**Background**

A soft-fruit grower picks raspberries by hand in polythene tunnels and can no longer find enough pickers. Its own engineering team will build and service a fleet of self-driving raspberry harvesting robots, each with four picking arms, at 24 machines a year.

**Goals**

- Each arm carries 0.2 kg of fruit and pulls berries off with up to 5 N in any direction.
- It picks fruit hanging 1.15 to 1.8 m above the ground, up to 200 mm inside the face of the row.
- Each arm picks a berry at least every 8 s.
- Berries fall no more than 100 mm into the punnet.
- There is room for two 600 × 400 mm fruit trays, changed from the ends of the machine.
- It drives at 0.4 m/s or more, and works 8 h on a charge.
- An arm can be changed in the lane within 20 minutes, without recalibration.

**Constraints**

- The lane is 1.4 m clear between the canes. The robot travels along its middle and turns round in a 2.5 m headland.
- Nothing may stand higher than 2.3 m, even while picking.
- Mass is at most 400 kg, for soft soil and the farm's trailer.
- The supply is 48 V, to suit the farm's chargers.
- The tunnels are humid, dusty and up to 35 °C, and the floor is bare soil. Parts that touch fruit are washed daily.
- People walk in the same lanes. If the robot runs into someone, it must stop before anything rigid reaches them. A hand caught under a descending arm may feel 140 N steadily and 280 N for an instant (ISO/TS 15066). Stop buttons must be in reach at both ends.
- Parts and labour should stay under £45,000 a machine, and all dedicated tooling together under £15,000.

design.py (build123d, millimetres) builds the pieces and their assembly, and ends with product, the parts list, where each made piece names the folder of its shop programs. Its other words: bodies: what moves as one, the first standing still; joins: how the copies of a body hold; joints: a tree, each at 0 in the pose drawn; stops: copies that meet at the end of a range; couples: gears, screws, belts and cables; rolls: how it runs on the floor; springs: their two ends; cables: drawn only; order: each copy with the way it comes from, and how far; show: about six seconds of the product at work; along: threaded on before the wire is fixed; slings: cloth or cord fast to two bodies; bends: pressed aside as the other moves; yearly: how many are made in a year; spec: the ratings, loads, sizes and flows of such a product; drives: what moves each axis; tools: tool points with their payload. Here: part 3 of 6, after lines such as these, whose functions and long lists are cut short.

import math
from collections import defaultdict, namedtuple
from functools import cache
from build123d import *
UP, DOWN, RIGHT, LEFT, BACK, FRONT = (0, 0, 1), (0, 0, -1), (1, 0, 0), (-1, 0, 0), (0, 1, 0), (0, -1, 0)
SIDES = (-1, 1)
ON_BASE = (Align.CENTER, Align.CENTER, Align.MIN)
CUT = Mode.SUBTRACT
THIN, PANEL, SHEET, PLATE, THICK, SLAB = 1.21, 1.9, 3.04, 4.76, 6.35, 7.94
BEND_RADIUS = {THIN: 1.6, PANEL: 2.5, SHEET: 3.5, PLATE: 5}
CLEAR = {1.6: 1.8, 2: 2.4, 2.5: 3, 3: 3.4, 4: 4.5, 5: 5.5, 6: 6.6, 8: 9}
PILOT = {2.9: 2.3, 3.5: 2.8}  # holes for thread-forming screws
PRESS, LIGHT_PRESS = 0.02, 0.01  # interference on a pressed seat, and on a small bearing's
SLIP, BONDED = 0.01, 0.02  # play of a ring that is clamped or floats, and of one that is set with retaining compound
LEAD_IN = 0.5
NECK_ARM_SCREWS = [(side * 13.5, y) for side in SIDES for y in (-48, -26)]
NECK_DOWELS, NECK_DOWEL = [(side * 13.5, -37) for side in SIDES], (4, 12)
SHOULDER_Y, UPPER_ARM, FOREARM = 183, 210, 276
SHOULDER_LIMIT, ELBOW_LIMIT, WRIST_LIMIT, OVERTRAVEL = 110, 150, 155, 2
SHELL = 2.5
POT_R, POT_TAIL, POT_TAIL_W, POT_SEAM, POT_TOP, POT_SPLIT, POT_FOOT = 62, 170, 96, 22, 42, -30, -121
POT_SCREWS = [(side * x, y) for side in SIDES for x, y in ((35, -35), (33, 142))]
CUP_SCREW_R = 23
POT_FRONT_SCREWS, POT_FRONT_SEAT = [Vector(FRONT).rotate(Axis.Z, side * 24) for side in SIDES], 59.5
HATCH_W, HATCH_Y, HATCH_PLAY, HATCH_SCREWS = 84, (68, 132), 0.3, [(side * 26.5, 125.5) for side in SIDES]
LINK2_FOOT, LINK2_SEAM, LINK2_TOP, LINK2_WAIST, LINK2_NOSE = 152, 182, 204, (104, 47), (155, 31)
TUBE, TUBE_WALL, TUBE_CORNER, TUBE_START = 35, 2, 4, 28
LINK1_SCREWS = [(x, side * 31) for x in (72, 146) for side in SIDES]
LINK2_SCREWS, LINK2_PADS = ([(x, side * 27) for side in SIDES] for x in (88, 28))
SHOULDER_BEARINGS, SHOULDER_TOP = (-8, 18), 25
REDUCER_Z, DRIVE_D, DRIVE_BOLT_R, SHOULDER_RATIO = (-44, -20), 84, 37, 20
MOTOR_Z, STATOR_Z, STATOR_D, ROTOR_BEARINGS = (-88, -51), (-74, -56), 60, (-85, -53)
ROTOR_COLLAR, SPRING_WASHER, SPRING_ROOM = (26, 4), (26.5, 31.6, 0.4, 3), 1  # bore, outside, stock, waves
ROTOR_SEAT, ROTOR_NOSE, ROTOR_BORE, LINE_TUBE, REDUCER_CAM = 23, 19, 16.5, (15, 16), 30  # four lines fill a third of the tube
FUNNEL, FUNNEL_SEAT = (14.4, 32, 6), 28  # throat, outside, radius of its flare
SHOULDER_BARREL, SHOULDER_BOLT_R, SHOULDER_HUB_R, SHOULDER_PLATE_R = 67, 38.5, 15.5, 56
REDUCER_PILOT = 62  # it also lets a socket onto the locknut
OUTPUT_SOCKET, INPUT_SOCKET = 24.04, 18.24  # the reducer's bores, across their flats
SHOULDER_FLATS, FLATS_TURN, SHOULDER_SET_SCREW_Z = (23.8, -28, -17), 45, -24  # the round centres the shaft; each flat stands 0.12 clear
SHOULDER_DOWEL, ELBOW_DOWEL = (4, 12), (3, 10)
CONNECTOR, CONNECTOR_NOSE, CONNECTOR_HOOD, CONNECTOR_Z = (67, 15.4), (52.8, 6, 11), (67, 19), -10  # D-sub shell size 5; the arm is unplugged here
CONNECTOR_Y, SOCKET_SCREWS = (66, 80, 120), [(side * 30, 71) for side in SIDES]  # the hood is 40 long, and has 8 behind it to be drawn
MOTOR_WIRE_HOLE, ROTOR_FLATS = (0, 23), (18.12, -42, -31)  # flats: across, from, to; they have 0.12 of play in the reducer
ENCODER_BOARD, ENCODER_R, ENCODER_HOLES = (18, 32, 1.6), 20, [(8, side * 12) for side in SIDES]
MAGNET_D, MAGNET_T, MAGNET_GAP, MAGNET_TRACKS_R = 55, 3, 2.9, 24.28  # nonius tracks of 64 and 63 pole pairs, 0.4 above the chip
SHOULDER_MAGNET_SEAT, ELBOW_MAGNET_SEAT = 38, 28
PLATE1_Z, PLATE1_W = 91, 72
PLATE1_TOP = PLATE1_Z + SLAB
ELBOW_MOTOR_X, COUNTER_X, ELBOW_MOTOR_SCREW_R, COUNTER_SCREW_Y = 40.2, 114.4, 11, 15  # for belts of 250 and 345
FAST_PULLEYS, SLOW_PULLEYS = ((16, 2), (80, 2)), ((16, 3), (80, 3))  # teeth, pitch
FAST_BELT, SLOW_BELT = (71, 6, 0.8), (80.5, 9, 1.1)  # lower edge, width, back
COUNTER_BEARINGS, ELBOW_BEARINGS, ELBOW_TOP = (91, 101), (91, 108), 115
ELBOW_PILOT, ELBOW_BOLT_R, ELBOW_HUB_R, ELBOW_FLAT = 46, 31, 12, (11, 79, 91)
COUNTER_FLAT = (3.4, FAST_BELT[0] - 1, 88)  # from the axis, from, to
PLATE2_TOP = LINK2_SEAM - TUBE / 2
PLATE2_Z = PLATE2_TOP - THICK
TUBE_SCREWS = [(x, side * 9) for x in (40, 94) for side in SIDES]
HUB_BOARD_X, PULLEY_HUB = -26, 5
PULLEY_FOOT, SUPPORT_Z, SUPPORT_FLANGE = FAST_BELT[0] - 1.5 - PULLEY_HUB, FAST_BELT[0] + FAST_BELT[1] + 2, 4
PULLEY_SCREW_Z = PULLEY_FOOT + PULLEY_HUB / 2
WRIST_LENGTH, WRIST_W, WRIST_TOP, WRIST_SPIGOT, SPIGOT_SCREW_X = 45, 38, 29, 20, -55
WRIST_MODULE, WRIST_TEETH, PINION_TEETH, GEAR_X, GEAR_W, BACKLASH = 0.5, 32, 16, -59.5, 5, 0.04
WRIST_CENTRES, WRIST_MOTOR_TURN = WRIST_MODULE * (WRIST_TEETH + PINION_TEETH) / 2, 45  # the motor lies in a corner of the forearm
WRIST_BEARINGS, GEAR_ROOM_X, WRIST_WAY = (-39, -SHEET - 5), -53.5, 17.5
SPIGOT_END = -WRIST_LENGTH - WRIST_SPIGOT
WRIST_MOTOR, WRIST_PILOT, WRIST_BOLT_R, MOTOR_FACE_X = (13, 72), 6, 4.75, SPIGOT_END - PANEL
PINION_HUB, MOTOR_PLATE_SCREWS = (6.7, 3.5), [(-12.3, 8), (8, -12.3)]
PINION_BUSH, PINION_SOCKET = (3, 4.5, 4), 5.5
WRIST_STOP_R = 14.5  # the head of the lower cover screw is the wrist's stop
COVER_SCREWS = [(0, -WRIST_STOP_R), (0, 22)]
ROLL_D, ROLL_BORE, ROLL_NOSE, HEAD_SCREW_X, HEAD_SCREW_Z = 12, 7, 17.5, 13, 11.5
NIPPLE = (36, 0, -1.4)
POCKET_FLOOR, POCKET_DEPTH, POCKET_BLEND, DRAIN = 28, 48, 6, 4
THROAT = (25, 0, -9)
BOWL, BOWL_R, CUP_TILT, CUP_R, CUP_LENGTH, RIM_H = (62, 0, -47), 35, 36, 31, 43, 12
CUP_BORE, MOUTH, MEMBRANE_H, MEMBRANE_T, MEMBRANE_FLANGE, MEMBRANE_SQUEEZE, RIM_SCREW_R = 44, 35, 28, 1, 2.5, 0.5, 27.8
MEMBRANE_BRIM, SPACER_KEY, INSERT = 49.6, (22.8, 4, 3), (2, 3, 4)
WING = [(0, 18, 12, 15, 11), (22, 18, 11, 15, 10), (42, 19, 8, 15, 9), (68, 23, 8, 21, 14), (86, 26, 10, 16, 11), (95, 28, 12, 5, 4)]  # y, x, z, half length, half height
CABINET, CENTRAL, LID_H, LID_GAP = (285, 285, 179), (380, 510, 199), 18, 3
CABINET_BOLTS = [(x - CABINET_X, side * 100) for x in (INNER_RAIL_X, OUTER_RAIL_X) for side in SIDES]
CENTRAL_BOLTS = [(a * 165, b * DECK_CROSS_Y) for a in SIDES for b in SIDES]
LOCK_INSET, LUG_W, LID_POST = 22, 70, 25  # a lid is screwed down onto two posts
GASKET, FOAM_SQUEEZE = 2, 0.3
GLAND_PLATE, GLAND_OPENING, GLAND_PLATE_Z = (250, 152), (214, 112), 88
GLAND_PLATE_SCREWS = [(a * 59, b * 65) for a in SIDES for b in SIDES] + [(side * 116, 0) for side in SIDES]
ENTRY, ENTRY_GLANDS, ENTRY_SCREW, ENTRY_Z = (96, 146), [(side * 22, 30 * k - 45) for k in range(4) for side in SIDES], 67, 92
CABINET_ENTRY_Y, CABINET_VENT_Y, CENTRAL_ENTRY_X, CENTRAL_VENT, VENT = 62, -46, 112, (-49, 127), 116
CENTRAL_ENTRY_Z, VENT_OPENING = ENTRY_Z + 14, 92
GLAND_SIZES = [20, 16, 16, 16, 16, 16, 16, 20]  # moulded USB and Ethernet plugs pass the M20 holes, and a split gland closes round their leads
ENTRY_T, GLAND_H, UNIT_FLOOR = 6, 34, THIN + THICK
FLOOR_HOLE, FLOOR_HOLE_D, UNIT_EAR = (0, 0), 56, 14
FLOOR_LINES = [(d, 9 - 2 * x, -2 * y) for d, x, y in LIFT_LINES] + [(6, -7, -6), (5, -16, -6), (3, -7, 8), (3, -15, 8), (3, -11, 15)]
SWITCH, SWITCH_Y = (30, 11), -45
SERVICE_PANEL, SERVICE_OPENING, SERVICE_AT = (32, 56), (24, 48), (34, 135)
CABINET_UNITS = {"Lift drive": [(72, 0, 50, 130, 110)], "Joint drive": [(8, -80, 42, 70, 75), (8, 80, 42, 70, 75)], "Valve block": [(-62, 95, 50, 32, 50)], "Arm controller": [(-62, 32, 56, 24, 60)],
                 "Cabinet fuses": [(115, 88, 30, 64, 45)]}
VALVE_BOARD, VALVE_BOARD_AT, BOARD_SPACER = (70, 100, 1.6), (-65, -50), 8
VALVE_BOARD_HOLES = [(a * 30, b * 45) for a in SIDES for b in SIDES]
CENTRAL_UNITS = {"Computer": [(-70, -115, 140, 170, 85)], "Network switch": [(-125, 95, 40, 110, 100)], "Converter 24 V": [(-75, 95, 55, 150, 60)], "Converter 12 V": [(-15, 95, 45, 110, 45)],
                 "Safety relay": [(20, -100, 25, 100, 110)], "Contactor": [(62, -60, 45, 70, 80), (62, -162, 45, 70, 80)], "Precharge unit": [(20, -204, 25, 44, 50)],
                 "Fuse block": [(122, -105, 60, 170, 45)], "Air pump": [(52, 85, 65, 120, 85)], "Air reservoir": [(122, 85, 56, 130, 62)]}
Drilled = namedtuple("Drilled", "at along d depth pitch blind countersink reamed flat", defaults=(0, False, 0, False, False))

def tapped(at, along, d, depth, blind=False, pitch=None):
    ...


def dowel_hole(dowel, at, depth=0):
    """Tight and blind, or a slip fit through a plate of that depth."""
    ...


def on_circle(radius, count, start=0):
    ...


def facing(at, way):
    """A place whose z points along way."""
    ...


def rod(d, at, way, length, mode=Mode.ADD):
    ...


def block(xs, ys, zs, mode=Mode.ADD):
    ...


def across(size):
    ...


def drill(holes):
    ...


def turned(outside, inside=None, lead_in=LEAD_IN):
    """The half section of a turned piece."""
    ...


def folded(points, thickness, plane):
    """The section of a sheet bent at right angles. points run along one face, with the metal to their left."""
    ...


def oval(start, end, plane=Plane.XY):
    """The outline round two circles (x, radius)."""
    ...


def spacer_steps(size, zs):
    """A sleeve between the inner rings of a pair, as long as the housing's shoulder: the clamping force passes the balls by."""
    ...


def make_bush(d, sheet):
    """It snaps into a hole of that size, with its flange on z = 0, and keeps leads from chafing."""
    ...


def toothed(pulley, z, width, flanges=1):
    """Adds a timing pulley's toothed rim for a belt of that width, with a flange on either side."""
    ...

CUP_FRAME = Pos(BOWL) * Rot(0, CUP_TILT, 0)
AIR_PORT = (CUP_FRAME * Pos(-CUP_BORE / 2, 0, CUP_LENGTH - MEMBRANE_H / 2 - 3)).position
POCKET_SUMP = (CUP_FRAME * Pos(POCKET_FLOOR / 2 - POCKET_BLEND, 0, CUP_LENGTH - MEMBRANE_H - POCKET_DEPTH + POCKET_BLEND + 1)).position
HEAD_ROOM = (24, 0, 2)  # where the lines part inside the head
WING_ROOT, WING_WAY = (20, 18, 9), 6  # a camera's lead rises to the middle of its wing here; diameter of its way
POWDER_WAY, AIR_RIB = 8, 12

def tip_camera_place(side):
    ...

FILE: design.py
def camera_lead_way(side):
    """From the head's middle, through the root of a wing, to the back of its camera."""
    x, y, z = WING_ROOT
    return Vector(HEAD_ROOM), Vector(x, side * y, z), (tip_camera_place(side) * Pos(0, 0, 3)).position


def berry_pocket(wall=0):
    """It holds two berries under the membrane and widens toward it, so that they roll out without arching"""
    top = CUP_LENGTH - MEMBRANE_H + 2 * MEMBRANE_SQUEEZE
    with BuildPart() as pocket:
        with Locations((0, 0, top - POCKET_DEPTH - wall)):
            Cone(POCKET_FLOOR / 2 + wall, MOUTH / 2 + wall, POCKET_DEPTH + wall, align=ON_BASE)
        fillet(pocket.edges().sort_by(Axis.Z)[0], POCKET_BLEND + wall)
    return pocket.part


def head_hollow():
    """The dry room between the head's skin and its bowl; the powder runs out through the wrist's seat"""
    way = Vector(THROAT) - Vector(BOWL)
    with BuildPart() as hollow:
        with Locations(facing(BOWL, way)):
            Cone(BOWL_R - 4, 20, way.length - 11, align=ON_BASE)
        with Locations(CUP_FRAME):
            Sphere(BOWL_R - 3)
            add(berry_pocket(SHELL), mode=CUT)
            Cylinder(CUP_BORE / 2 + 3, CUP_LENGTH, align=ON_BASE, mode=CUT)
        block((0, BOWL[0]), across(AIR_RIB), (AIR_PORT.Z - 6, WRIST_W), CUT)  # a rib for the air's way
    return hollow.part


@cache
def make_head():
    """A bent duct from the wrist to the cup, with a wing for a camera on either side."""
    throat, bowl = Vector(THROAT), Vector(BOWL)
    with BuildPart() as head:
        for y, x, z, long, high in [(-row[0], *row[1:]) for row in WING[:0:-1]] + WING:
            with BuildSketch(Plane.XZ.offset(-y)), Locations((x, z)):
                Ellipse(long, high, rotation=20)
        loft()
        with BuildSketch(Plane.YZ.offset(2)):
            RectangleRounded(WRIST_W, WRIST_W, 10)
        extrude(amount=25)
        with Locations(facing(bowl, throat - bowl)):
            Cone(BOWL_R - 1, 21, (throat - bowl).length, align=ON_BASE)
        with Locations(Pos(20, 0, 0) * Rot(0, 107, 0)):  # it closes the saddle over the lines
            Cone(17, 8, 33, align=ON_BASE)
        with Locations(CUP_FRAME):
            Sphere(BOWL_R)
            Cone(BOWL_R - 0.5, CUP_R, CUP_LENGTH, align=ON_BASE)
            add(berry_pocket(), mode=CUT)
            with Locations((0, 0, CUP_LENGTH)):
                Hole(CUP_BORE / 2, MEMBRANE_H - 2 * MEMBRANE_SQUEEZE)  # the rim squeezes both flanges
                Hole(MEMBRANE_BRIM / 2 + 0.2, MEMBRANE_FLANGE - MEMBRANE_SQUEEZE)
                Box(SPACER_KEY[1] + 0.6, 2 * SPACER_KEY[0] + 0.6, 2 * (MEMBRANE_FLANGE + SPACER_KEY[2]), mode=CUT)
                with Locations(*on_circle(RIM_SCREW_R, 3)):
                    Hole(INSERT[1] / 2, INSERT[2] + 2)
        add(head_hollow(), mode=CUT)
        rod(DRAIN, POCKET_SUMP, DOWN, BOWL_R, CUT)  # juice and wash water run out here
        rod(POWDER_WAY, (HEAD_ROOM[0] + 4, 0, 0), (0.3, 0, -1), 24, CUT)
        rod(2 * WRIST_STOP_R + 5.4, (0, 0, 0), RIGHT, 3, CUT)  # the stop runs round in here, up to a lug
        arc = 2 * (180 - WRIST_LIMIT - OVERTRAVEL - 9)
        with BuildSketch(Plane(Rot(-arc / 2, 0, 0) * Plane.XZ.location)) as lug, Locations((0.5, WRIST_STOP_R - 2.5)):
            Rectangle(3.5, 5.6, align=Align.MIN)
        revolve(lug.sketch, Axis.X, arc)
        rod(ROLL_D + 0.2, (0, 0, 0), RIGHT, ROLL_NOSE, CUT)  # seat on the roll shaft
        rod(23, (0, 0, 0), RIGHT, 5.5, CUT)  # room for the seal
        rod(10, (0, 0, 0), RIGHT, NIPPLE[0], CUT)
        elbow = Vector(NIPPLE) + (7, 0, 0)  # the air's way from the nipple to the membrane
        rod(3.1, NIPPLE, RIGHT, 8, CUT)
        rod(2.8, elbow, AIR_PORT - elbow, (AIR_PORT - elbow).length + 2, CUT)
        for side in SIDES:
            rod(CLEAR[2.5], (HEAD_SCREW_X, 0, 0), (0, 0, side), WRIST_W / 2, CUT)
            rod(6.5, (HEAD_SCREW_X, 0, side * HEAD_SCREW_Z), (0, 0, side), 30, CUT)
            with Locations(tip_camera_place(side)):
                Cylinder(7.1, 40, align=ON_BASE, mode=CUT)
            middle, root, camera = camera_lead_way(side)
            with Locations(root):
                Sphere(WING_WAY / 2 + 0.5, mode=CUT)
            for end in (middle, camera):
                rod(WING_WAY, root, end - root, (end - root).length, CUT)
    return head.part


@cache
def make_cup_rim():
    with BuildPart() as rim:
        Cylinder(CUP_R, RIM_H, align=ON_BASE)
        fillet(rim.edges().sort_by(Axis.Z)[-1], 9)
        Hole(MOUTH / 2 + 0.5)
        fillet(rim.edges().filter_by(GeomType.CIRCLE).group_by(Axis.Z)[-1].sort_by(SortBy.RADIUS)[0], 3)
        for x, y in on_circle(RIM_SCREW_R, 3):
            rod(CLEAR[2], (x, y, 0), UP, RIM_H, CUT)
            rod(4.4, (x, y, 2.5), UP, RIM_H, CUT)
    return rim.part


# ---------------------------------------------------------------- Shoulder drive

ENCODER_SCREWS = [(ENCODER_R + x, y) for x, y in ENCODER_HOLES]

SHOULDER_PLATE_HOLES = [tapped((x, SHOULDER_Y + y, SLAB), DOWN, 5, SLAB) for x, y in NECK_ARM_SCREWS]
SHOULDER_PLATE_HOLES += [dowel_hole(NECK_DOWEL, (x, SHOULDER_Y + y, SLAB), SLAB) for x, y in NECK_DOWELS] + [tapped((x, y, SLAB), DOWN, 3, SLAB) for x, y in HATCH_SCREWS]
SHOULDER_PLATE_EDGE_HOLES = [tapped(way * SHOULDER_PLATE_R + (0, 0, SLAB / 2), -way, 3, 8, blind=True) for way in POT_FRONT_SCREWS]
SHOULDER_PLATE_BORES = [((0, 0), SHOULDER_BARREL)]


@cache
def make_shoulder_plate():
    with BuildPart() as plate:
        with BuildSketch():
            add(oval((0, SHOULDER_PLATE_R), (POT_TAIL - 38, 42)), rotation=90)
            split(bisect_by=Plane.XZ.offset(7 - POT_TAIL), keep=Keep.TOP)
            Circle(SHOULDER_BARREL / 2, mode=CUT)
            with Locations(*on_circle(SHOULDER_BOLT_R, 4)):
                Circle(CLEAR[4] / 2, mode=CUT)
            with Locations(*POT_SCREWS):
                Circle(CLEAR[4] / 2, mode=CUT)
            with Locations(*SOCKET_SCREWS):
                Circle(CLEAR[3] / 2, mode=CUT)
            with Locations((0, 55)):
                RectangleRounded(16, 16, 6, mode=CUT)
        extrude(amount=SLAB)
        drill(SHOULDER_PLATE_HOLES + SHOULDER_PLATE_EDGE_HOLES)
    return plate.part


def connector_nose(grip=0, mode=Mode.ADD):
    """The D-shaped shell by which the plug enters its socket."""
    width, depth, height = CONNECTOR_NOSE
    with BuildSketch(Plane.XZ.offset(-CONNECTOR_Y[1])) as shell, Locations((0, CONNECTOR_Z)):
        Trapezoid(width + grip, height + grip, 80)
        fillet(shell.vertices(), 2.5)
    extrude(shell.sketch, amount=depth, mode=mode)


@cache
def make_arm_socket():
    with BuildPart() as socket:
        block(across(CONNECTOR[0]), CONNECTOR_Y[:2], (CONNECTOR_Z - CONNECTOR[1] / 2, 0))
        connector_nose(mode=CUT)
        for x, y in SOCKET_SCREWS:
            rod(3, (x, y, 0), DOWN, 6, CUT)
    return socket.part


@cache
def make_arm_plug():
    with BuildPart() as plug:
        block(across(CONNECTOR_HOOD[0]), CONNECTOR_Y[1:], [CONNECTOR_Z + z for z in across(CONNECTOR_HOOD[1])])
        fillet(plug.edges().filter_by(Axis.Y), 3)
        connector_nose(2 * PRESS)
    return plug.part


low, high = SHOULDER_BEARINGS
SHOULDER_HOUSING = ([(DRIVE_D + 2, REDUCER_Z[1], 0), (SHOULDER_BARREL - 0.04, 0, SHOULDER_TOP)],
                    [(REDUCER_PILOT, REDUCER_Z[1], low), (47 - LIGHT_PRESS, low, low + 7), (43, low + 7, high), (47 - LIGHT_PRESS, high, SHOULDER_TOP)])
SHOULDER_HOUSING_HOLES = [tapped((x, y, 0), DOWN, 4, 10, blind=True) for x, y in on_circle(SHOULDER_BOLT_R, 4)]
SHOULDER_HOUSING_HOLES += [tapped((x, y, REDUCER_Z[1]), UP, 4, 10, blind=True) for x, y in on_circle(DRIVE_BOLT_R, 4, 45)]
SHOULDER_HOUSING_HOLES += [tapped((-y, x, SHOULDER_TOP), DOWN, 2.5, 6, blind=True) for x, y in ENCODER_SCREWS]
SHOULDER_THREAD = (30, 1.5, -17, -10.5)  # diameter, pitch, from, to
collar = SHOULDER_TOP + MAGNET_GAP + MAGNET_T
SHOULDER_SHAFT = ([(27, SHOULDER_FLATS[1], -17), (30, -17, -10.5), (27.5, -10.5, low + 0.5), (35 - SLIP, low + 0.5, SHOULDER_TOP), (SHOULDER_MAGNET_SEAT, SHOULDER_TOP, collar),
                   (40, collar, PLATE1_Z), (22.96, PLATE1_Z, PLATE1_Z + 4)], [(16, SHOULDER_FLATS[1], PLATE1_Z + 4)])
SHOULDER_SPACER = spacer_steps("6807", SHOULDER_BEARINGS)
SHOULDER_SHAFT_HOLES = [tapped((x, y, PLATE1_Z), DOWN, 4, 10, blind=True) for x, y in on_circle(SHOULDER_HUB_R, 4, 45)] + [dowel_hole(SHOULDER_DOWEL, (-SHOULDER_HUB_R, 0, PLATE1_Z))]
low, high = ROTOR_BEARINGS
MOTOR_HOUSING = ([(STATOR_D + 6, MOTOR_Z[0], MOTOR_Z[1] - 6), (DRIVE_D, MOTOR_Z[1] - 6, MOTOR_Z[1])],
                 [(FUNNEL_SEAT, MOTOR_Z[0], low - SPRING_ROOM), (32 + SLIP, low - SPRING_ROOM, low + 7), (56, low + 7, STATOR_Z[0]), (STATOR_D + 0.04, STATOR_Z[0], MOTOR_Z[1])])
MOTOR_HOUSING_HOLES = [Drilled((x, y, MOTOR_Z[1]), DOWN, CLEAR[4], 6) for x, y in on_circle(DRIVE_BOLT_R, 4, 45)]
MOTOR_HOUSING_HOLES += [tapped((x, y, MOTOR_Z[0]), UP, 3, 10) for x, y in on_circle(CUP_SCREW_R, 3, -90)] + [Drilled((*MOTOR_WIRE_HOLE, MOTOR_Z[0]), UP, 7, 10)]
MOTOR_CAP = ([(STATOR_D - 0.04, high, MOTOR_Z[1]), (DRIVE_D, MOTOR_Z[1], REDUCER_Z[0]), (39.96, REDUCER_Z[0], REDUCER_Z[0] + 2)], [(32 + BONDED, high, high + 7), (29, high + 7, REDUCER_Z[0] + 2)])
MOTOR_CAP_HOLES = [Drilled((x, y, REDUCER_Z[0]), DOWN, CLEAR[4], REDUCER_Z[0] - MOTOR_Z[1]) for x, y in on_circle(DRIVE_BOLT_R, 4, 45)]
collar = (STATOR_Z[0] + 1 - ROTOR_COLLAR[1], STATOR_Z[0] + 1)  # the magnets stand on it
ROTOR_SHAFT = ([(20 + LIGHT_PRESS, low - 1, low + 7), (ROTOR_SEAT, low + 7, collar[0]), (ROTOR_COLLAR[0], *collar), (ROTOR_SEAT, collar[1], high), (20 + LIGHT_PRESS, high, high + 8),
                (ROTOR_NOSE - 0.02, high + 8, ROTOR_FLATS[2])], [(ROTOR_BORE, low - 1, ROTOR_FLATS[2])])


def turned_piece(steps, holes=(), lead_in=LEAD_IN):
    with BuildPart() as piece:
        revolve(turned(*steps, lead_in=lead_in), Axis.Z)
        drill(holes)
    return piece.part


@cache
def make_shoulder_housing():
    return turned_piece(SHOULDER_HOUSING, SHOULDER_HOUSING_HOLES)


@cache
def make_shoulder_shaft():
    flats, start, end = SHOULDER_FLATS
    with BuildPart() as shaft:
        add(turned_piece(SHOULDER_SHAFT, SHOULDER_SHAFT_HOLES))
        with Locations((0, 0, start)), PolarLocations(flats / 2, 2, FLATS_TURN):
            Box(8, 40, end - 1 - start, align=(Align.MIN, Align.CENTER, Align.MIN), mode=CUT)
    return shaft.part


@cache
def make_shoulder_spacer():
    return turned_piece(SHOULDER_SPACER, lead_in=0.3)


@cache
def make_motor_housing():
    return turned_piece(MOTOR_HOUSING, MOTOR_HOUSING_HOLES)


@cache
def make_motor_cap():
    return turned_piece(MOTOR_CAP, MOTOR_CAP_HOLES)


@cache
def make_rotor_shaft():
    flats, *span = ROTOR_FLATS
    with BuildPart() as shaft:
        add(turned_piece(ROTOR_SHAFT, lead_in=0.3))
        for side in SIDES:
            block((side * flats / 2, side * ROTOR_NOSE), across(8), span, CUT)
    return shaft.part


@cache
def make_reducer_input():
    with BuildPart() as cam:
        with BuildSketch():
            Circle(REDUCER_CAM / 2)
            with BuildSketch(mode=CUT):
                Circle(ROTOR_NOSE / 2 + 0.01)
                Rectangle(INPUT_SOCKET, REDUCER_CAM, mode=Mode.INTERSECT)
        extrude(amount=10.5)
    return cam.part


@cache
def make_reducer_case():
    low, high = REDUCER_Z
    with BuildPart() as case:
        revolve(turned([(DRIVE_D, low, high), (REDUCER_PILOT - 0.04, high, high + 2)], [(40, low, low + 2.5), (REDUCER_CAM + 0.1, low + 2.5, -30.5), (40.1, -30.5, high + 2)], 0), Axis.Z)
        with Locations(*on_circle(DRIVE_BOLT_R, 4, 45)):
            Hole(CLEAR[4] / 2)
        with Locations((0, 0, SHOULDER_SET_SCREW_Z)), PolarLocations(DRIVE_D / 2, 4):  # ways to the output's set screw
            Box(46, 9, 6.6, mode=CUT)
    return case.part


@cache
def make_reducer_output():
    """The output flange, with the tube that keeps the lines off the spinning rotor shaft. Its set screw bears on one of the shaft's flats, and takes up the play."""
    start = SHOULDER_FLATS[1]
    with BuildPart() as output:
        revolve(turned([(LINE_TUBE[1], MOTOR_Z[0] + 0.5, -30), (40, -30, -18.5)], [(LINE_TUBE[0], MOTOR_Z[0] + 0.5, -18.5)], 0), Axis.Z)
        with BuildSketch(Plane.XY.offset(start - 0.5)):
            Circle(13.55)
            Rectangle(OUTPUT_SOCKET, 30, mode=Mode.INTERSECT)
        extrude(amount=-start, mode=CUT)
        rod(6, (0, 0, SHOULDER_SET_SCREW_Z), RIGHT, 20, CUT)
    return output.part


@cache
def make_line_funnel():
    """It stands still under the motor, and is narrower than the reducer's tube: the lines bend over its flare, and never touch the turning edge."""
    throat, outside, flare = FUNNEL
    with BuildPart() as funnel:
        revolve(turned([(outside, -flare - 1, 0), (FUNNEL_SEAT - 0.3, 0, 1.5)], [(throat, -flare - 1, 0), (ROTOR_SEAT, 0, 1.5)], 0), Axis.Z)
        fillet(funnel.edges().filter_by(GeomType.CIRCLE).group_by(Axis.Z)[0].sort_by(SortBy.RADIUS)[0], flare)
    return funnel.part


@cache
def make_encoder_board():
    """Its inner edge lies at x = 0."""
    with BuildPart() as board:
        with BuildSketch():
            with Locations((ENCODER_BOARD[0] / 2, 0)):
                RectangleRounded(*ENCODER_BOARD[:2], 1.5)
            with Locations(*ENCODER_HOLES):
                Circle(1.35, mode=CUT)
        extrude(amount=ENCODER_BOARD[2])
    return board.part


# ---------------------------------------------------------------- Elbow drive

PLATE1_BORES = [((0, 0), 23), ((UPPER_ARM, 0), ELBOW_PILOT)]
PLATE1_HOLES = [tapped((UPPER_ARM + x, y, SLAB), DOWN, 3, SLAB) for x, y in on_circle(ELBOW_BOLT_R, 4, 45)]
COUNTER_SCREWS = [(0, side * COUNTER_SCREW_Y) for side in SIDES]
PLATE1_HOLES += [tapped((COUNTER_X + x, y, SLAB), DOWN, 3, SLAB) for x, y in COUNTER_SCREWS] + [dowel_hole(SHOULDER_DOWEL, (-SHOULDER_HUB_R, 0, SLAB), SLAB)]
ELBOW_MOTOR_SCREWS = on_circle(ELBOW_MOTOR_SCREW_R, 3, 90)
TENSION = 3  # the motor and the countershaft slide this far


@cache
def make_upper_arm_plate():
    with BuildPart() as plate:
        with BuildSketch():
            add(oval((0, PLATE1_W / 2 + 6), (UPPER_ARM, PLATE1_W / 2 + 2)))
            for at, d in PLATE1_BORES:
                with Locations(at):
                    Circle(d / 2, mode=CUT)
            with Locations(*on_circle(SHOULDER_HUB_R, 4, 45), *LINK1_SCREWS):
                Circle(CLEAR[4] / 2, mode=CUT)
            with Locations((ELBOW_MOTOR_X, 0)):
                SlotCenterToCenter(TENSION, 9, mode=CUT)
                with Locations(*ELBOW_MOTOR_SCREWS):
                    SlotCenterToCenter(TENSION, CLEAR[3], mode=CUT)
            with Locations((COUNTER_X, 0)):
                SlotCenterToCenter(TENSION, 21.2, mode=CUT)
            with Locations((80, 0), (152, 0)):
                RectangleRounded(26, 30, 8, mode=CUT)
        extrude(amount=SLAB)
        drill(PLATE1_HOLES)
    return plate.part


@cache
def make_elbow_motor():
    """Its shaft points down from its face at z = 0."""
    with BuildPart() as motor:
        revolve(turned([(43, 0, 25), (20, 25, 27)]), Axis.Z)
        rod(5.1, (0, 0, 0), UP, 18, CUT)
        for x, y in ELBOW_MOTOR_SCREWS:
            rod(3, (x, y, 0), UP, 6, CUT)
    return motor.part


@cache
def make_elbow_motor_shaft():
    end = PULLEY_FOOT - PLATE1_TOP
    with BuildPart() as shaft:
        rod(5 - BONDED, (0, 0, 17), DOWN, 17 - end)
        block(across(5), (2, 3), (end, end + PULLEY_HUB + 1), CUT)
    return shaft.part


@cache
def make_motor_pulley():
    z, width, _ = FAST_BELT
    with BuildPart() as pulley:
        toothed(FAST_PULLEYS[0], z, width)
        rod(13, (0, 0, PULLEY_FOOT), UP, PULLEY_HUB)
        rod(5.02, (0, 0, PLATE1_Z), DOWN, 30, CUT)
        rod(3, (0, 0, PULLEY_SCREW_Z), BACK, 8, CUT)
    return pulley.part


MOTOR_SUPPORT = ([(16, SUPPORT_Z, PLATE1_Z - SUPPORT_FLANGE), (30, PLATE1_Z - SUPPORT_FLANGE, PLATE1_Z)], [(13 - LIGHT_PRESS, SUPPORT_Z, SUPPORT_Z + 4), (11, SUPPORT_Z + 4, PLATE1_Z)])
MOTOR_SUPPORT_HOLES = [Drilled((x, y, PLATE1_Z), DOWN, CLEAR[3], SUPPORT_FLANGE) for x, y in ELBOW_MOTOR_SCREWS]


@cache
def make_motor_support():
    """Its bearing stands 7 from the belt's middle: of 50 N of pull it leaves 17 to the motor's own. The belt is tensioned by pushing on it, and the motor's screws then clamp both."""
    return turned_piece(MOTOR_SUPPORT, MOTOR_SUPPORT_HOLES, 0.3)


def counter_bore():
    with BuildSketch(Plane.XY.offset(PLATE1_Z)) as bore:
        Circle(4.02)
        split(bisect_by=Plane.YZ.offset(COUNTER_FLAT[0] + 0.02), keep=Keep.BOTTOM)
    extrude(bore.sketch, amount=-30, mode=CUT)
    rod(8.04, (0, 0, PLATE1_Z), DOWN, PLATE1_Z - COUNTER_FLAT[2] + 0.5, CUT)


@cache
def make_counter_wheel():
    with BuildPart() as pulley:
        toothed(FAST_PULLEYS[1], *FAST_BELT[:2])
        counter_bore()
    return pulley.part


@cache
def make_counter_pinion():
    z, width, _ = SLOW_BELT
    with BuildPart() as pulley:
        toothed(SLOW_PULLEYS[0], z, width, 0.5)
        rod(10.4, (0, 0, FAST_BELT[0] + FAST_BELT[1] + 1.5), UP, PLATE1_Z - FAST_BELT[0] - FAST_BELT[1] - 1.5)
        counter_bore()
    return pulley.part


@cache
def make_elbow_pulley():
    z, width, _ = SLOW_BELT
    flat, start, end = ELBOW_FLAT
    with BuildPart() as pulley:
        toothed(SLOW_PULLEYS[1], z, width, 0.5)
        rod(28.6, (0, 0, start), UP, end - start)
        with BuildSketch(Plane.XY.offset(start)):
            Circle(12)
            split(bisect_by=Plane.YZ.offset(flat + 0.02), keep=Keep.BOTTOM)
        extrude(amount=end - start, mode=CUT)
    return pulley.part


low, high = COUNTER_BEARINGS
COUNTER_HOUSING = ([(21, low, PLATE1_TOP), (38, PLATE1_TOP, PLATE1_TOP + 3), (21, PLATE1_TOP + 3, high + 5)], [(16 - LIGHT_PRESS, low, low + 5), (14, low + 5, high), (16 - LIGHT_PRESS, high, high + 5)])
COUNTER_SPACER = spacer_steps("688", COUNTER_BEARINGS)
COUNTERSHAFT = ([(8 - SLIP, COUNTER_FLAT[1], high + 5), (10.4, high + 5, high + 7)], None)
COUNTERSHAFT_HOLES = [tapped((0, 0, COUNTER_FLAT[1]), UP, 3, 8, blind=True)]
low, high = ELBOW_BEARINGS
ELBOW_HOUSING = ([(ELBOW_PILOT - 0.04, low, PLATE1_TOP), (2 * ELBOW_BOLT_R + 9, PLATE1_TOP, ELBOW_TOP)], [(37 - LIGHT_PRESS, low, low + 7), (33.5, low + 7, high), (37 - LIGHT_PRESS, high, ELBOW_TOP)])
ELBOW_HOUSING_HOLES = [Drilled((x, y, ELBOW_TOP), DOWN, CLEAR[3], ELBOW_TOP - PLATE1_TOP) for x, y in on_circle(ELBOW_BOLT_R, 4, 45)]
ELBOW_HOUSING_HOLES += [tapped((-x, y, ELBOW_TOP), DOWN, 2.5, 6, blind=True) for x, y in ENCODER_SCREWS]
ELBOW_THREAD = (20, 1, 72.5, 77.5)  # diameter, pitch, from, to
ELBOW_SPACER = spacer_steps("6805", ELBOW_BEARINGS)
collar = ELBOW_TOP + MAGNET_GAP + MAGNET_T
ELBOW_SHAFT = ([(20, 72.5, 77.5), (18.4, 77.5, ELBOW_FLAT[1] + 0.5), (23.98, ELBOW_FLAT[1] + 0.5, low + 0.5), (25 - SLIP, low + 0.5, ELBOW_TOP), (ELBOW_MAGNET_SEAT, ELBOW_TOP, collar),
                (32, collar, PLATE2_Z), (16.96, PLATE2_Z, PLATE2_TOP)], [(14, 72.5, PLATE2_TOP)])
ELBOW_SHAFT_HOLES = [tapped((x, y, PLATE2_Z), DOWN, 4, 10, blind=True) for x, y in on_circle(ELBOW_HUB_R, 4, 45)] + [dowel_hole(ELBOW_DOWEL, (-ELBOW_HUB_R, 0, PLATE2_Z))]


@cache
def make_counter_housing():
    with BuildPart() as housing:
        add(turned_piece(COUNTER_HOUSING, lead_in=0.3))
        drill(COUNTER_HOUSING_HOLES)
    return housing.part


COUNTER_HOUSING_HOLES = [Drilled((x, y, PLATE1_TOP + 3), DOWN, CLEAR[4], 3) for x, y in COUNTER_SCREWS]  # wide, for tensioning


@cache
def make_countershaft():
    flat, *span = COUNTER_FLAT
    with BuildPart() as shaft:
        add(turned_piece(COUNTERSHAFT, COUNTERSHAFT_HOLES, 0.3))
        block((flat, 5), across(8), span, CUT)
    return shaft.part


@cache
def make_counter_spacer():
    return turned_piece(COUNTER_SPACER, lead_in=0.2)


@cache
def make_elbow_spacer():
    return turned_piece(ELBOW_SPACER, lead_in=0.3)


@cache
def make_elbow_housing():
    return turned_piece(ELBOW_HOUSING, ELBOW_HOUSING_HOLES)


@cache
def make_elbow_shaft():
    flat, start, end = ELBOW_FLAT
    with BuildPart() as shaft:
        add(turned_piece(ELBOW_SHAFT, ELBOW_SHAFT_HOLES))
        block((flat, 20), across(40), (start, end + 0.5), CUT)
    return shaft.part


PLATE2_BORES = [((0, 0), 17)]
HUB_BOARD_SCREWS = [(HUB_BOARD_X, side * 12) for side in SIDES]
PLATE2_HOLES = [tapped((x, y, THICK), DOWN, 3, THICK) for x, y in HUB_BOARD_SCREWS] + [dowel_hole(ELBOW_DOWEL, (-ELBOW_HUB_R, 0, THICK), THICK)]


@cache
def make_forearm_plate():
    with BuildPart() as plate:
        with BuildSketch():
            add(oval((0, 37), (LINK2_WAIST[0] - 28, 35)))
            Circle(PLATE2_BORES[0][1] / 2, mode=CUT)
            with Locations(*on_circle(ELBOW_HUB_R, 4, 45), *LINK2_SCREWS, *TUBE_SCREWS):
                Circle(CLEAR[4] / 2, mode=CUT)
            with Locations((67, 0)):
                SlotOverall(38, 24, mode=CUT)
        extrude(amount=THICK)
        drill(PLATE2_HOLES)
    return plate.part


@cache
def make_tip_hub():
    """Joins the cameras and the wrist motor to the arm's signal cable."""
    with BuildPart() as hub:
        block(across(14), across(32), (0, 3))
        block(across(14), across(16), (3, 16))
        for _, y in HUB_BOARD_SCREWS:
            rod(CLEAR[3], (0, y, 0), UP, 3, CUT)
    return hub.part


# ---------------------------------------------------------------- Forearm and wrist

TUBE_END = FOREARM - WRIST_LENGTH
TUBE_HOLES = [Drilled((x, y, -TUBE / 2), UP, CLEAR[4], TUBE_WALL) for x, y in TUBE_SCREWS]
SPIGOT_SCREW_WAYS = (Vector(BACK), Vector(UP))  # they draw the spigot into a corner of the tube
TUBE_HOLES += [Drilled(Vector(FOREARM + SPIGOT_SCREW_X, 0, 0) - way * TUBE / 2, way, CLEAR[4], TUBE_WALL) for way in SPIGOT_SCREW_WAYS]


@cache
def make_forearm():
    with BuildPart() as tube:
        with BuildSketch(Plane.YZ.offset(TUBE_START)):
            RectangleRounded(TUBE, TUBE, TUBE_CORNER)
            RectangleRounded(TUBE - 2 * TUBE_WALL, TUBE - 2 * TUBE_WALL, TUBE_CORNER - TUBE_WALL, mode=CUT)
        extrude(amount=TUBE_END - TUBE_START)
        drill(TUBE_HOLES)
    return tube.part


NUT_PLATE_HOLES = [tapped((x, y, THICK), DOWN, 4, THICK) for x, y in TUBE_SCREWS]


@cache
def make_nut_plate():
    """It lies inside the forearm"""
    start, end = TUBE_SCREWS[0][0] - 7, TUBE_SCREWS[-1][0] + 7
    with BuildPart() as plate:
        with BuildSketch(), Locations(((start + end) / 2, 0)):
            RectangleRounded(end - start, TUBE - 2 * TUBE_CORNER, 4)
        extrude(amount=THICK)
        drill(NUT_PLATE_HOLES)
    return plate.part


def wrist_outline():
    """A square round the roll shaft, with a ridge on top."""
    with BuildSketch() as outline:
        half = [(WRIST_W / 2, -WRIST_W / 2), (WRIST_W / 2, WRIST_W / 2 - 2), (8, WRIST_TOP)]
        Polygon(*half, *[(-x, y) for x, y in half[::-1]], align=None)
        fillet(vertices(), 5)
    return outline.sketch


def gear_room():
    with BuildSketch() as room:
        with Locations((2.2, 2.2)):
            RectangleRounded(23, 23, 4.5)
    return room.sketch


def spigot_outline():
    with BuildSketch() as outline:
        RectangleRounded(TUBE - 2 * TUBE_WALL - 0.5, TUBE - 2 * TUBE_WALL - 0.5, 3)
    return outline.sketch


WRIST_SIDE_HOLES = [tapped(Vector(SPIGOT_SCREW_X, 0, 0) - way * (TUBE / 2 - TUBE_WALL - 0.25), way, 4, 6.5) for way in SPIGOT_SCREW_WAYS]
WRIST_FACE_HOLES = [tapped((-SHEET, y, z), LEFT, 2.5, 7, blind=True) for y, z in COVER_SCREWS]
WRIST_END_HOLES = [tapped((SPIGOT_END, y, z), RIGHT, 2.5, 6, blind=True) for y, z in MOTOR_PLATE_SCREWS]
WRIST_SEAT = 21 + BONDED
WRIST_MOTOR_PLACE = Rot(0, 0, WRIST_MOTOR_TURN) * Pos(WRIST_CENTRES, 0, 0)
PINION_SEAT = Drilled((GEAR_ROOM_X, *on_circle(WRIST_CENTRES, 1, WRIST_MOTOR_TURN)[0]), RIGHT, PINION_BUSH[1], PINION_BUSH[2], reamed=True)
WRIST_MOTOR_SCREWS = [(0, side * WRIST_BOLT_R) for side in SIDES]
MOTOR_PLATE_HOLES = [Drilled((WRIST_MOTOR_PLACE * Pos(x, y, PANEL)).position, DOWN, CLEAR[1.6], PANEL) for x, y in WRIST_MOTOR_SCREWS]


@cache
def make_wrist_housing():
    with BuildPart() as housing:
        extrude(Plane.YZ.offset(-WRIST_LENGTH) * wrist_outline(), amount=WRIST_LENGTH - SHEET)
        extrude(Plane.YZ.offset(SPIGOT_END) * spigot_outline(), amount=WRIST_SPIGOT)
        extrude(Plane.YZ.offset(SPIGOT_END) * gear_room(), amount=GEAR_ROOM_X - SPIGOT_END, mode=CUT)
        rod(WRIST_SEAT, (0, 0, 0), LEFT, -WRIST_BEARINGS[0], CUT)
        rod(WRIST_WAY, (0, 0, 0), LEFT, -SPIGOT_END, CUT)
        drill(WRIST_SIDE_HOLES + WRIST_FACE_HOLES + WRIST_END_HOLES + [PINION_SEAT])
    return housing.part


@cache
def make_wrist_cover():
    """It holds the front bearing in, and the seal runs on it."""
    with BuildPart() as cover:
        with BuildSketch():
            add(wrist_outline())
            Circle(8, mode=CUT)
            with Locations(*COVER_SCREWS):
                Circle(CLEAR[2.5] / 2, mode=CUT)
        extrude(amount=SHEET)
    return cover.part


@cache
def make_wrist_motor_plate():
    """Its two screws are tightened where the pinion's journal puts it"""
    with BuildPart() as plate:
        with BuildSketch():
            add(spigot_outline())
            Circle(ROLL_BORE / 2 + 1.5, mode=CUT)
            with Locations(WRIST_MOTOR_PLACE):
                Circle(WRIST_PILOT / 2 + 0.05, mode=CUT)
            with Locations(*MOTOR_PLATE_SCREWS):
                Circle(CLEAR[2.5] / 2, mode=CUT)
        extrude(amount=PANEL)
        drill(MOTOR_PLATE_HOLES)
    return plate.part


def involute_teeth(teeth, z):
    """Adds a spur wheel of the wrist's module, with a tooth on its x axis."""
    pitch_r = WRIST_MODULE * teeth / 2
    base_r = pitch_r * math.cos(math.radians(20))

    def flank(r, side):
        involute = lambda radius: math.tan(math.acos(min(1, base_r / radius))) - math.acos(min(1, base_r / radius))
        turn = side * ((math.pi * WRIST_MODULE / 2 - BACKLASH) / (2 * pitch_r) + involute(pitch_r) - involute(r))
        return r * math.cos(turn), r * math.sin(turn)

    radii = (pitch_r - 1.25 * WRIST_MODULE, pitch_r - 0.5 * WRIST_MODULE, pitch_r + 0.2 * WRIST_MODULE, pitch_r + WRIST_MODULE)
    tooth = [Vector(flank(r, -1)) for r in radii] + [Vector(flank(r, 1)) for r in radii[::-1]]
    with BuildSketch(Plane.XY.offset(z)) as wheel:
        Polygon(*[p.rotate(Axis.Z, 360 * k / teeth) for k in range(teeth) for p in tooth], align=None)
    extrude(wheel.sketch, amount=GEAR_W)


ROLL_BLANK = ([(WRIST_MODULE * (WRIST_TEETH + 2), GEAR_X, GEAR_X + GEAR_W), (14.4, GEAR_X + GEAR_W, WRIST_BEARINGS[0]), (ROLL_D + LIGHT_PRESS, WRIST_BEARINGS[0], ROLL_NOSE)],
              [(ROLL_BORE, GEAR_X, ROLL_NOSE)])
ROLL_HOLES = [tapped((0, side * (ROLL_D + LIGHT_PRESS) / 2, HEAD_SCREW_X), (0, -side, 0), 2.5, 3) for side in SIDES]
PINION_START, PINION_SCREW_X = GEAR_X - PINION_HUB[1], GEAR_X - PINION_HUB[1] / 2
PINION_BLANK = ([(PINION_HUB[0], PINION_START, GEAR_X), (WRIST_MODULE * (PINION_TEETH + 2), GEAR_X, GEAR_X + GEAR_W), (PINION_BUSH[0] - 0.02, GEAR_X + GEAR_W, GEAR_ROOM_X + PINION_BUSH[2] - 0.2)], None)
PINION_BORE = Drilled((0, 0, PINION_START), UP, 3.02, PINION_SOCKET, reamed=True)
PINION_HOLES = [tapped((PINION_HUB[0] / 2, 0, PINION_SCREW_X), LEFT, 2, 2.2)]
BEARING_SPACER = ([(14.6, WRIST_BEARINGS[0] + 5, WRIST_BEARINGS[1])], [(12.1, WRIST_BEARINGS[0] + 5, WRIST_BEARINGS[1])])


@cache
def make_roll_shaft():
    """It lies along its own z."""
    with BuildPart() as shaft:
        revolve(turned([(min(d, 14.4), *span) for d, *span in ROLL_BLANK[0]], lead_in=0.3), Axis.Z)
        involute_teeth(WRIST_TEETH, GEAR_X)
        Hole(ROLL_BLANK[1][0][0] / 2)
        drill(ROLL_HOLES)
    return shaft.part


@cache
def make_wrist_pinion():
    """Its journal runs in a bush in the housing, which takes two thirds of the tooth force off the gearhead."""
    with BuildPart() as pinion:
        involute_teeth(PINION_TEETH, GEAR_X)
        revolve(turned([(min(d, PINION_HUB[0]), *span) for d, *span in PINION_BLANK[0]], lead_in=0.15), Axis.Z)
        drill([PINION_BORE] + PINION_HOLES)
    return pinion.part


@cache
def make_bearing_spacer():
    return turned_piece(BEARING_SPACER, lead_in=0.2)


@cache
def make_wrist_motor():
    d, length = WRIST_MOTOR
    with BuildPart() as motor:
        rod(d, (0, 0, MOTOR_FACE_X), DOWN, length)
        rod(WRIST_PILOT, (0, 0, MOTOR_FACE_X), UP, 1)
        rod(3.06, (0, 0, MOTOR_FACE_X + 1), DOWN, 10, CUT)
        for x, y in WRIST_MOTOR_SCREWS:
            rod(1.6, (x, y, MOTOR_FACE_X), DOWN, 3.5, CUT)
    return motor.part


@cache
def make_wrist_motor_shaft():
    with BuildPart() as shaft:
        rod(3, (0, 0, PINION_START + PINION_SOCKET - 0.5), DOWN, 17.5)
        block((1.2, 2), across(3), (MOTOR_FACE_X + 3, 0), CUT)
    return shaft.part


# ---------------------------------------------------------------- Cup

def membrane_section():
    r, flange = MOUTH / 2, CUP_BORE / 2 - 0.1
    low, high = ([(edge, 0), (edge, MEMBRANE_FLANGE), (r + MEMBRANE_T, MEMBRANE_FLANGE)] for edge in (flange, MEMBRANE_BRIM / 2))
    with BuildSketch(Plane.XZ) as section:
        Polygon((r, 0), *low, *[(x, MEMBRANE_H - z) for x, z in high[::-1]], (r, MEMBRANE_H), align=None)
        fillet(vertices().group_by(Axis.X)[0], 1.2)
    return section.sketch


@cache
def make_membrane():
    """Air behind it swells it inward round the berry."""
    with BuildPart() as membrane:
        revolve(membrane_section(), Axis.Z)
    return membrane.part


@cache
def make_membrane_spacer():
    """Two of these stand between the membrane's flanges, with the air chamber inside them."""
    height = MEMBRANE_H - 2 * MEMBRANE_FLANGE
    with BuildPart() as spacer:
        revolve(turned([(CUP_BORE - 0.6, 0, 3), (CUP_BORE - 3, 3, height - 3), (CUP_BORE - 0.6, height - 3, height)], [(MOUTH + 2 * MEMBRANE_T + 0.6, 0, height)], 0), Axis.Z)
        split(bisect_by=Plane.YZ.offset(0.2), keep=Keep.TOP)
        block((CUP_BORE / 2 - 1, SPACER_KEY[0]), across(SPACER_KEY[1]), (height - SPACER_KEY[2], height))
        for y in (-1.6, 0, 1.6):
            rod(5, (0, 0, height / 2), (1, y, 0), CUP_BORE, CUT)
    return spacer.part


@cache
def make_insert():
    bore, outside, length = INSERT
    with BuildPart() as insert:
        rod(outside, (0, 0, 0), DOWN, length)
        Hole(bore / 2)
    return insert.part


@cache
def make_air_nipple():
    """Its collar stands on z = 0, and its barb points up."""
    with BuildPart() as nipple:
        with BuildSketch(Plane.XZ):
            Polygon((0.9, -5), (1.5, -5), (1.5, 0), (2.5, 0), (2.5, 1), (1.3, 1), (1.3, 3.5), (1.7, 3.5), (1.1, 7), (0.9, 7), align=None)
        revolve(axis=Axis.Z)
    return nipple.part


@cache
def make_tip_camera():
    with BuildPart() as camera:
        revolve(turned([(14, 0, 20), (9, 20, 22)]), Axis.Z)
    return camera.part


# ---------------------------------------------------------------- Cabinets

def folded_box(length, width, height):
    """Adds an open box folded from one sheet, standing on z = 0. Its corners are welded shut and dressed; the seams aren't drawn"""
    relief = BEND_RADIUS[THIN] + THIN + 0.6
    for plane, size, other, lap in ((Plane.XZ, length, width, THIN + 0.2), (Plane.YZ, width, length, 0)):
        extrude(folded([(-size / 2, height), (-size / 2, 0), (size / 2, 0), (size / 2, height)], THIN, plane), amount=other / 2 - relief, both=True)
        for side in SIDES:
            spans = (side * size / 2, side * (size / 2 - THIN)), across(other - 2 * lap)
            block(*(spans if lap else spans[::-1]), (relief + 0.6, height))


def wall_place(size, turn, along, z):
    """A place on a box's outer wall, with z pointing out and y up. turn 0 is the wall at -y."""
    return Rot(0, 0, turn) * Pos(along, -size[0 if turn % 180 else 1] / 2, z) * Rot(90, 0, 0)


CABINET_ENTRY, CABINET_VENT = wall_place(CABINET, -90, -CABINET_ENTRY_Y, ENTRY_Z), wall_place(CABINET, -90, -CABINET_VENT_Y, ENTRY_Z)
CABINET_GLAND_PLATE = wall_place(CABINET, 0, 0, GLAND_PLATE_Z)
CABINET_EXIT = wall_place(CABINET, 90, 0, ENTRY_Z)  # across the drives from the fan
CENTRAL_ENTRIES = [wall_place(CENTRAL, turn, CENTRAL_ENTRY_X, CENTRAL_ENTRY_Z) for turn in (0, 180)]
CENTRAL_VENTS = [wall_place(CENTRAL, turn, *CENTRAL_VENT) for turn in (0, 180)]
SERVICE_PLACE = wall_place(CENTRAL, 180, *SERVICE_AT)
ENTRY_SCREWS = [(0, side * ENTRY_SCREW) for side in SIDES]


def wall_opening(place, size, screws=(), corner=1):
    with BuildSketch(Plane(place)) as opening:
        RectangleRounded(*size, corner)
        if screws:
            with Locations(*screws):
                Circle(PILOT[3.5] / 2)
    extrude(opening.sketch, amount=-THIN, mode=CUT)


@cache
def make_cabinet():
    with BuildPart() as cabinet:
        folded_box(*CABINET)
        wall_opening(CABINET_ENTRY, (72, 118), ENTRY_SCREWS)
        for vent in (CABINET_VENT, CABINET_EXIT):
            wall_opening(vent, (VENT_OPENING, VENT_OPENING))
        wall_opening(CABINET_GLAND_PLATE, GLAND_OPENING, GLAND_PLATE_SCREWS, 16)
        with Locations(*CABINET_BOLTS):
            Hole(CLEAR[6] / 2)
        with Locations(FLOOR_HOLE):
            Hole(FLOOR_HOLE_D / 2 + 1.5)  # clear of the bush's barbs
    return cabinet.part


@cache
def make_central_cabinet():
    with BuildPart() as cabinet:
        folded_box(*CENTRAL)
        for entry, vent in zip(CENTRAL_ENTRIES, CENTRAL_VENTS):
            wall_opening(entry, (72, 118), ENTRY_SCREWS)
            wall_opening(vent, (VENT_OPENING, VENT_OPENING))
        wall_opening(SERVICE_PLACE, SERVICE_OPENING)
        with Locations(*CENTRAL_BOLTS):
            Hole(CLEAR[6] / 2)
    return cabinet.part

def lock_places(size):
    return [(side * (size[0] / 2 - LOCK_INSET), 0) for side in SIDES]


def lid(size):
    """Its rim stands straight over the walls. It is drawn lying on its back."""
    with BuildPart() as cover:
        folded_box(*size[:2], LID_H)
        with Locations(*lock_places(size)):
            Hole(CLEAR[6] / 2)
    return cover.part


@cache
def make_cabinet_lid():
    return lid(CABINET)


@cache
def make_central_lid():
    return lid(CENTRAL)


@cache
def make_edge_seal(size):
    """It is pushed over the walls' top edges at z = 0, and the lid's rim presses on it."""
    with BuildPart() as seal:
        for outer, inner, zs, mode in ((1, -7, (-3, LID_GAP / (1 - FOAM_SQUEEZE)), Mode.ADD), (0, -THIN, (-3, 0), CUT)):
            with BuildSketch(Plane.XY.offset(zs[0])):
                Rectangle(size[0] + 2 * outer, size[1] + 2 * outer)
                Rectangle(size[0] + 2 * inner, size[1] + 2 * inner, mode=CUT)
            extrude(amount=zs[1] - zs[0], mode=mode)
    return seal.part


LUG_HOLES = [tapped((LOCK_INSET - THIN, 0, THICK), DOWN, 6, THICK)]


@cache
def make_lock_lug():
    """It is welded inside a wall at x = 0"""
    with BuildPart() as lug:
        with BuildSketch():
            Trapezoid(LUG_W, LOCK_INSET + 10, 58, rotation=-90, align=(Align.CENTER, Align.MIN))
            fillet(vertices().group_by(Axis.X)[-1], 6)
        extrude(amount=THICK)
        drill(LUG_HOLES)
    return lug.part


@cache
def make_escutcheon():
    with BuildPart() as plate:
        with BuildSketch():
            RectangleRounded(28, 28, 4)
        extrude(amount=4)
        with Locations((0, 0, 4)):
            CounterBoreHole(CLEAR[6] / 2, 8, 2.5)
    return plate.part


@cache
def make_gland_plate():
    with BuildPart() as plate:
        with BuildSketch():
            RectangleRounded(*GLAND_PLATE, 26)
            with Locations(*GLAND_PLATE_SCREWS):
                Circle(2, mode=CUT)
        extrude(amount=PANEL)
    return plate.part


@cache
def make_gland_plate_seal():
    """It lies behind the plate"""
    with BuildPart() as seal:
        with BuildSketch():
            RectangleRounded(*GLAND_PLATE, 26)
            RectangleRounded(*GLAND_OPENING, 16, mode=CUT)
            with Locations(*GLAND_PLATE_SCREWS):
                Circle(1.75, mode=CUT)
        extrude(amount=GASKET)
    return seal.part


@cache
def make_cable_entry():
    with BuildPart() as entry:
        with BuildSketch():
            RectangleRounded(*ENTRY, 8)
            with Locations(*ENTRY_SCREWS):
                Circle(2, mode=CUT)
            for place, size in zip(ENTRY_GLANDS, GLAND_SIZES):
                with Locations(place):
                    Circle(size / 2, mode=CUT)
        extrude(amount=ENTRY_T)
    return entry.part


@cache
def make_cable_gland(size):
    """Its pitch is 1.5, and it has a spiral against kinks. The insert that grips its cable, or closes a spare one, isn't drawn"""
    with BuildPart() as gland:
        for z, flats, height in ((0, size + 4, 5), (8, size + 3, 9)):
            with BuildSketch(Plane.XY.offset(z)):
                RegularPolygon(flats / 2, 6, major_radius=False)
            extrude(amount=height)
        rod(size, (0, 0, -8), UP, 25)
        with Locations((0, 0, 17)):
            Cone(size / 2 + 1, 6, GLAND_H - 17, align=ON_BASE)
        Hole(4.5)
    return gland.part


def louvred_frame(depth):
    """Adds a frame with louvres that clips into a wall at z = 0. Its filter mat isn't drawn"""
    with BuildSketch() as face:
        RectangleRounded(VENT, VENT, 4)
    extrude(face.sketch, amount=5)
    chamfer(edges().group_by(Axis.Z)[-1], 2)
    block(across(VENT_OPENING - 1), across(VENT_OPENING - 1), (-depth, 0))
    rod(82, (0, 0, 1), DOWN, depth + 1, CUT)
    with BuildSketch(Plane.XZ) as barbs:
        Polygon((45, -THIN - 0.1), (46.5, -THIN - 0.1), (45.5, -6), (45, -6), align=None)
        mirror(about=Plane.YZ)
    extrude(barbs.sketch, amount=6, both=True)
    with Locations((0, 7, 3)), GridLocations(0, 9.5, 1, 9):
        Box(84, 4, 6, mode=CUT)


@cache
def make_filter_fan():
    """It blows inward; only the one in the central cabinet's rear wall is turned in its frame, and draws the air out."""
    with BuildPart() as vent:
        louvred_frame(22)
        block(across(SWITCH[0]), (SWITCH_Y - SWITCH[1] / 2, SWITCH_Y + SWITCH[1] / 2), (2, 5), CUT)
    return vent.part


@cache
def make_exit_filter():
    """15 m3/h through it carry off a corner cabinet's 35 W at 7 K above the tunnel's air"""
    with BuildPart() as vent:
        louvred_frame(8)
    return vent.part


@cache
def make_fan_switch():
    with BuildPart() as switch:
        Box(SWITCH[0] + 0.06, SWITCH[1] + 0.06, 6, align=ON_BASE)
        chamfer(switch.edges().group_by(Axis.Z)[-1], 1.5)
    return switch.part


@cache
def make_service_panel():
    """Two capped network sockets; it clips into the wall at z = 0."""
    width, height = SERVICE_OPENING
    with BuildPart() as panel:
        with BuildSketch():
            RectangleRounded(*SERVICE_PANEL, 3)
        extrude(amount=3)
        block(across(width - 1), across(height - 1), (-18, 0))
        with BuildSketch(Plane.XZ) as barbs:
            Polygon((width / 2 - 1, -THIN - 0.1), (width / 2 + 0.5, -THIN - 0.1), (width / 2 - 0.5, -6), (width / 2 - 1, -6), align=None)
            mirror(about=Plane.YZ)
        extrude(barbs.sketch, amount=6, both=True)
        for side in SIDES:
            rod(20, (0, side * 13, 3), UP, 5)
    return panel.part


@cache
def make_floor_bush():
    """Its membrane closes the hole, and seals round each line"""
    with BuildPart() as bush:
        add(make_bush(FLOOR_HOLE_D, THICK))
        with BuildSketch():
            Circle(FLOOR_HOLE_D / 2)
            for d, x, y in FLOOR_LINES:
                with Locations((x, y)):
                    Circle(d / 2, mode=CUT)
        extrude(amount=1.5)
    return bush.part


def unit_screws(x, y, length, width, height):
    return [(x, y + side * (width / 2 + UNIT_EAR / 2)) for side in SIDES]


def unit_holes(units):
    return [tapped((*at, THICK), DOWN, 4, THICK) for places in units.values() for unit in places for at in unit_screws(*unit)]


VALVE_BOARD_SCREWS = [(VALVE_BOARD_AT[0] + x, VALVE_BOARD_AT[1] + y) for x, y in VALVE_BOARD_HOLES]
CABINET_PLATE_HOLES = unit_holes(CABINET_UNITS) + [tapped((*at, THICK), DOWN, 3, THICK) for at in VALVE_BOARD_SCREWS]
CENTRAL_PLATE_HOLES = unit_holes(CENTRAL_UNITS)


def mounting_plate(size, bolts, holes, way=None):
    """It spreads the heat of the units on it into the cabinet's floor"""
    with BuildPart() as plate:
        with BuildSketch():
            RectangleRounded(size[0] - 10, size[1] - 10, 8)
            with GridLocations(size[0], 0, 2, 1):  # it passes the lock lugs
                RectangleRounded(2 * LOCK_INSET + 26, LUG_W + 6, 6, mode=CUT)
            with Locations(*bolts):
                Circle(CLEAR[6] / 2, mode=CUT)
            if way:
                with Locations(way):
                    Circle(FLOOR_HOLE_D / 2, mode=CUT)
        extrude(amount=THICK)
        drill(holes)
    return plate.part


@cache
def make_cabinet_plate():
    return mounting_plate(CABINET, CABINET_BOLTS, CABINET_PLATE_HOLES, FLOOR_HOLE)


@cache
def make_central_plate():
    return mounting_plate(CENTRAL, CENTRAL_BOLTS, CENTRAL_PLATE_HOLES)


@cache
def make_unit(name):
    """A bought electric or pneumatic unit on two ears, with its terminals on top"""
    _, _, length, width, height = (CABINET_UNITS | CENTRAL_UNITS)[name][0]
    with BuildPart() as unit:
        if name.startswith("Air"):
            rod(length, (0, -width / 2, height - length / 2), BACK, width)
            block(across(length / 2), across(width), (0, height / 2))
        else:
            Box(length, width, height - 8, align=ON_BASE)
            block(across(12), across(width - 12), (height - 8, height))
        block(across(20), across(width + 2 * UNIT_EAR), (0, 3))
        with Locations(*unit_screws(0, 0, length, width, height)):
            Hole(CLEAR[4] / 2)
    return unit.part


@cache
def make_valve_board():
    with BuildPart() as board:
        with BuildSketch():
            RectangleRounded(*VALVE_BOARD[:2], 2)
            with Locations(*VALVE_BOARD_HOLES):
                Circle(1.6, mode=CUT)
        extrude(amount=VALVE_BOARD[2])
    return board.part


# ---------------------------------------------------------------- Where each copy lies, and the order of assembly

HERE = Location()
places, bodies = defaultdict(list), defaultdict(list, frame=[])
fasteners, joins, joints, stops, springs, couples, drives, tools, flows = {}, [], [], [], [], [], [], [], []
SCREW_STANDARDS = {"cap": "ISO4762 M", "button": "ISO7380 M", "sunk": "ISO10642 M", "tapping": "TAPPING "}
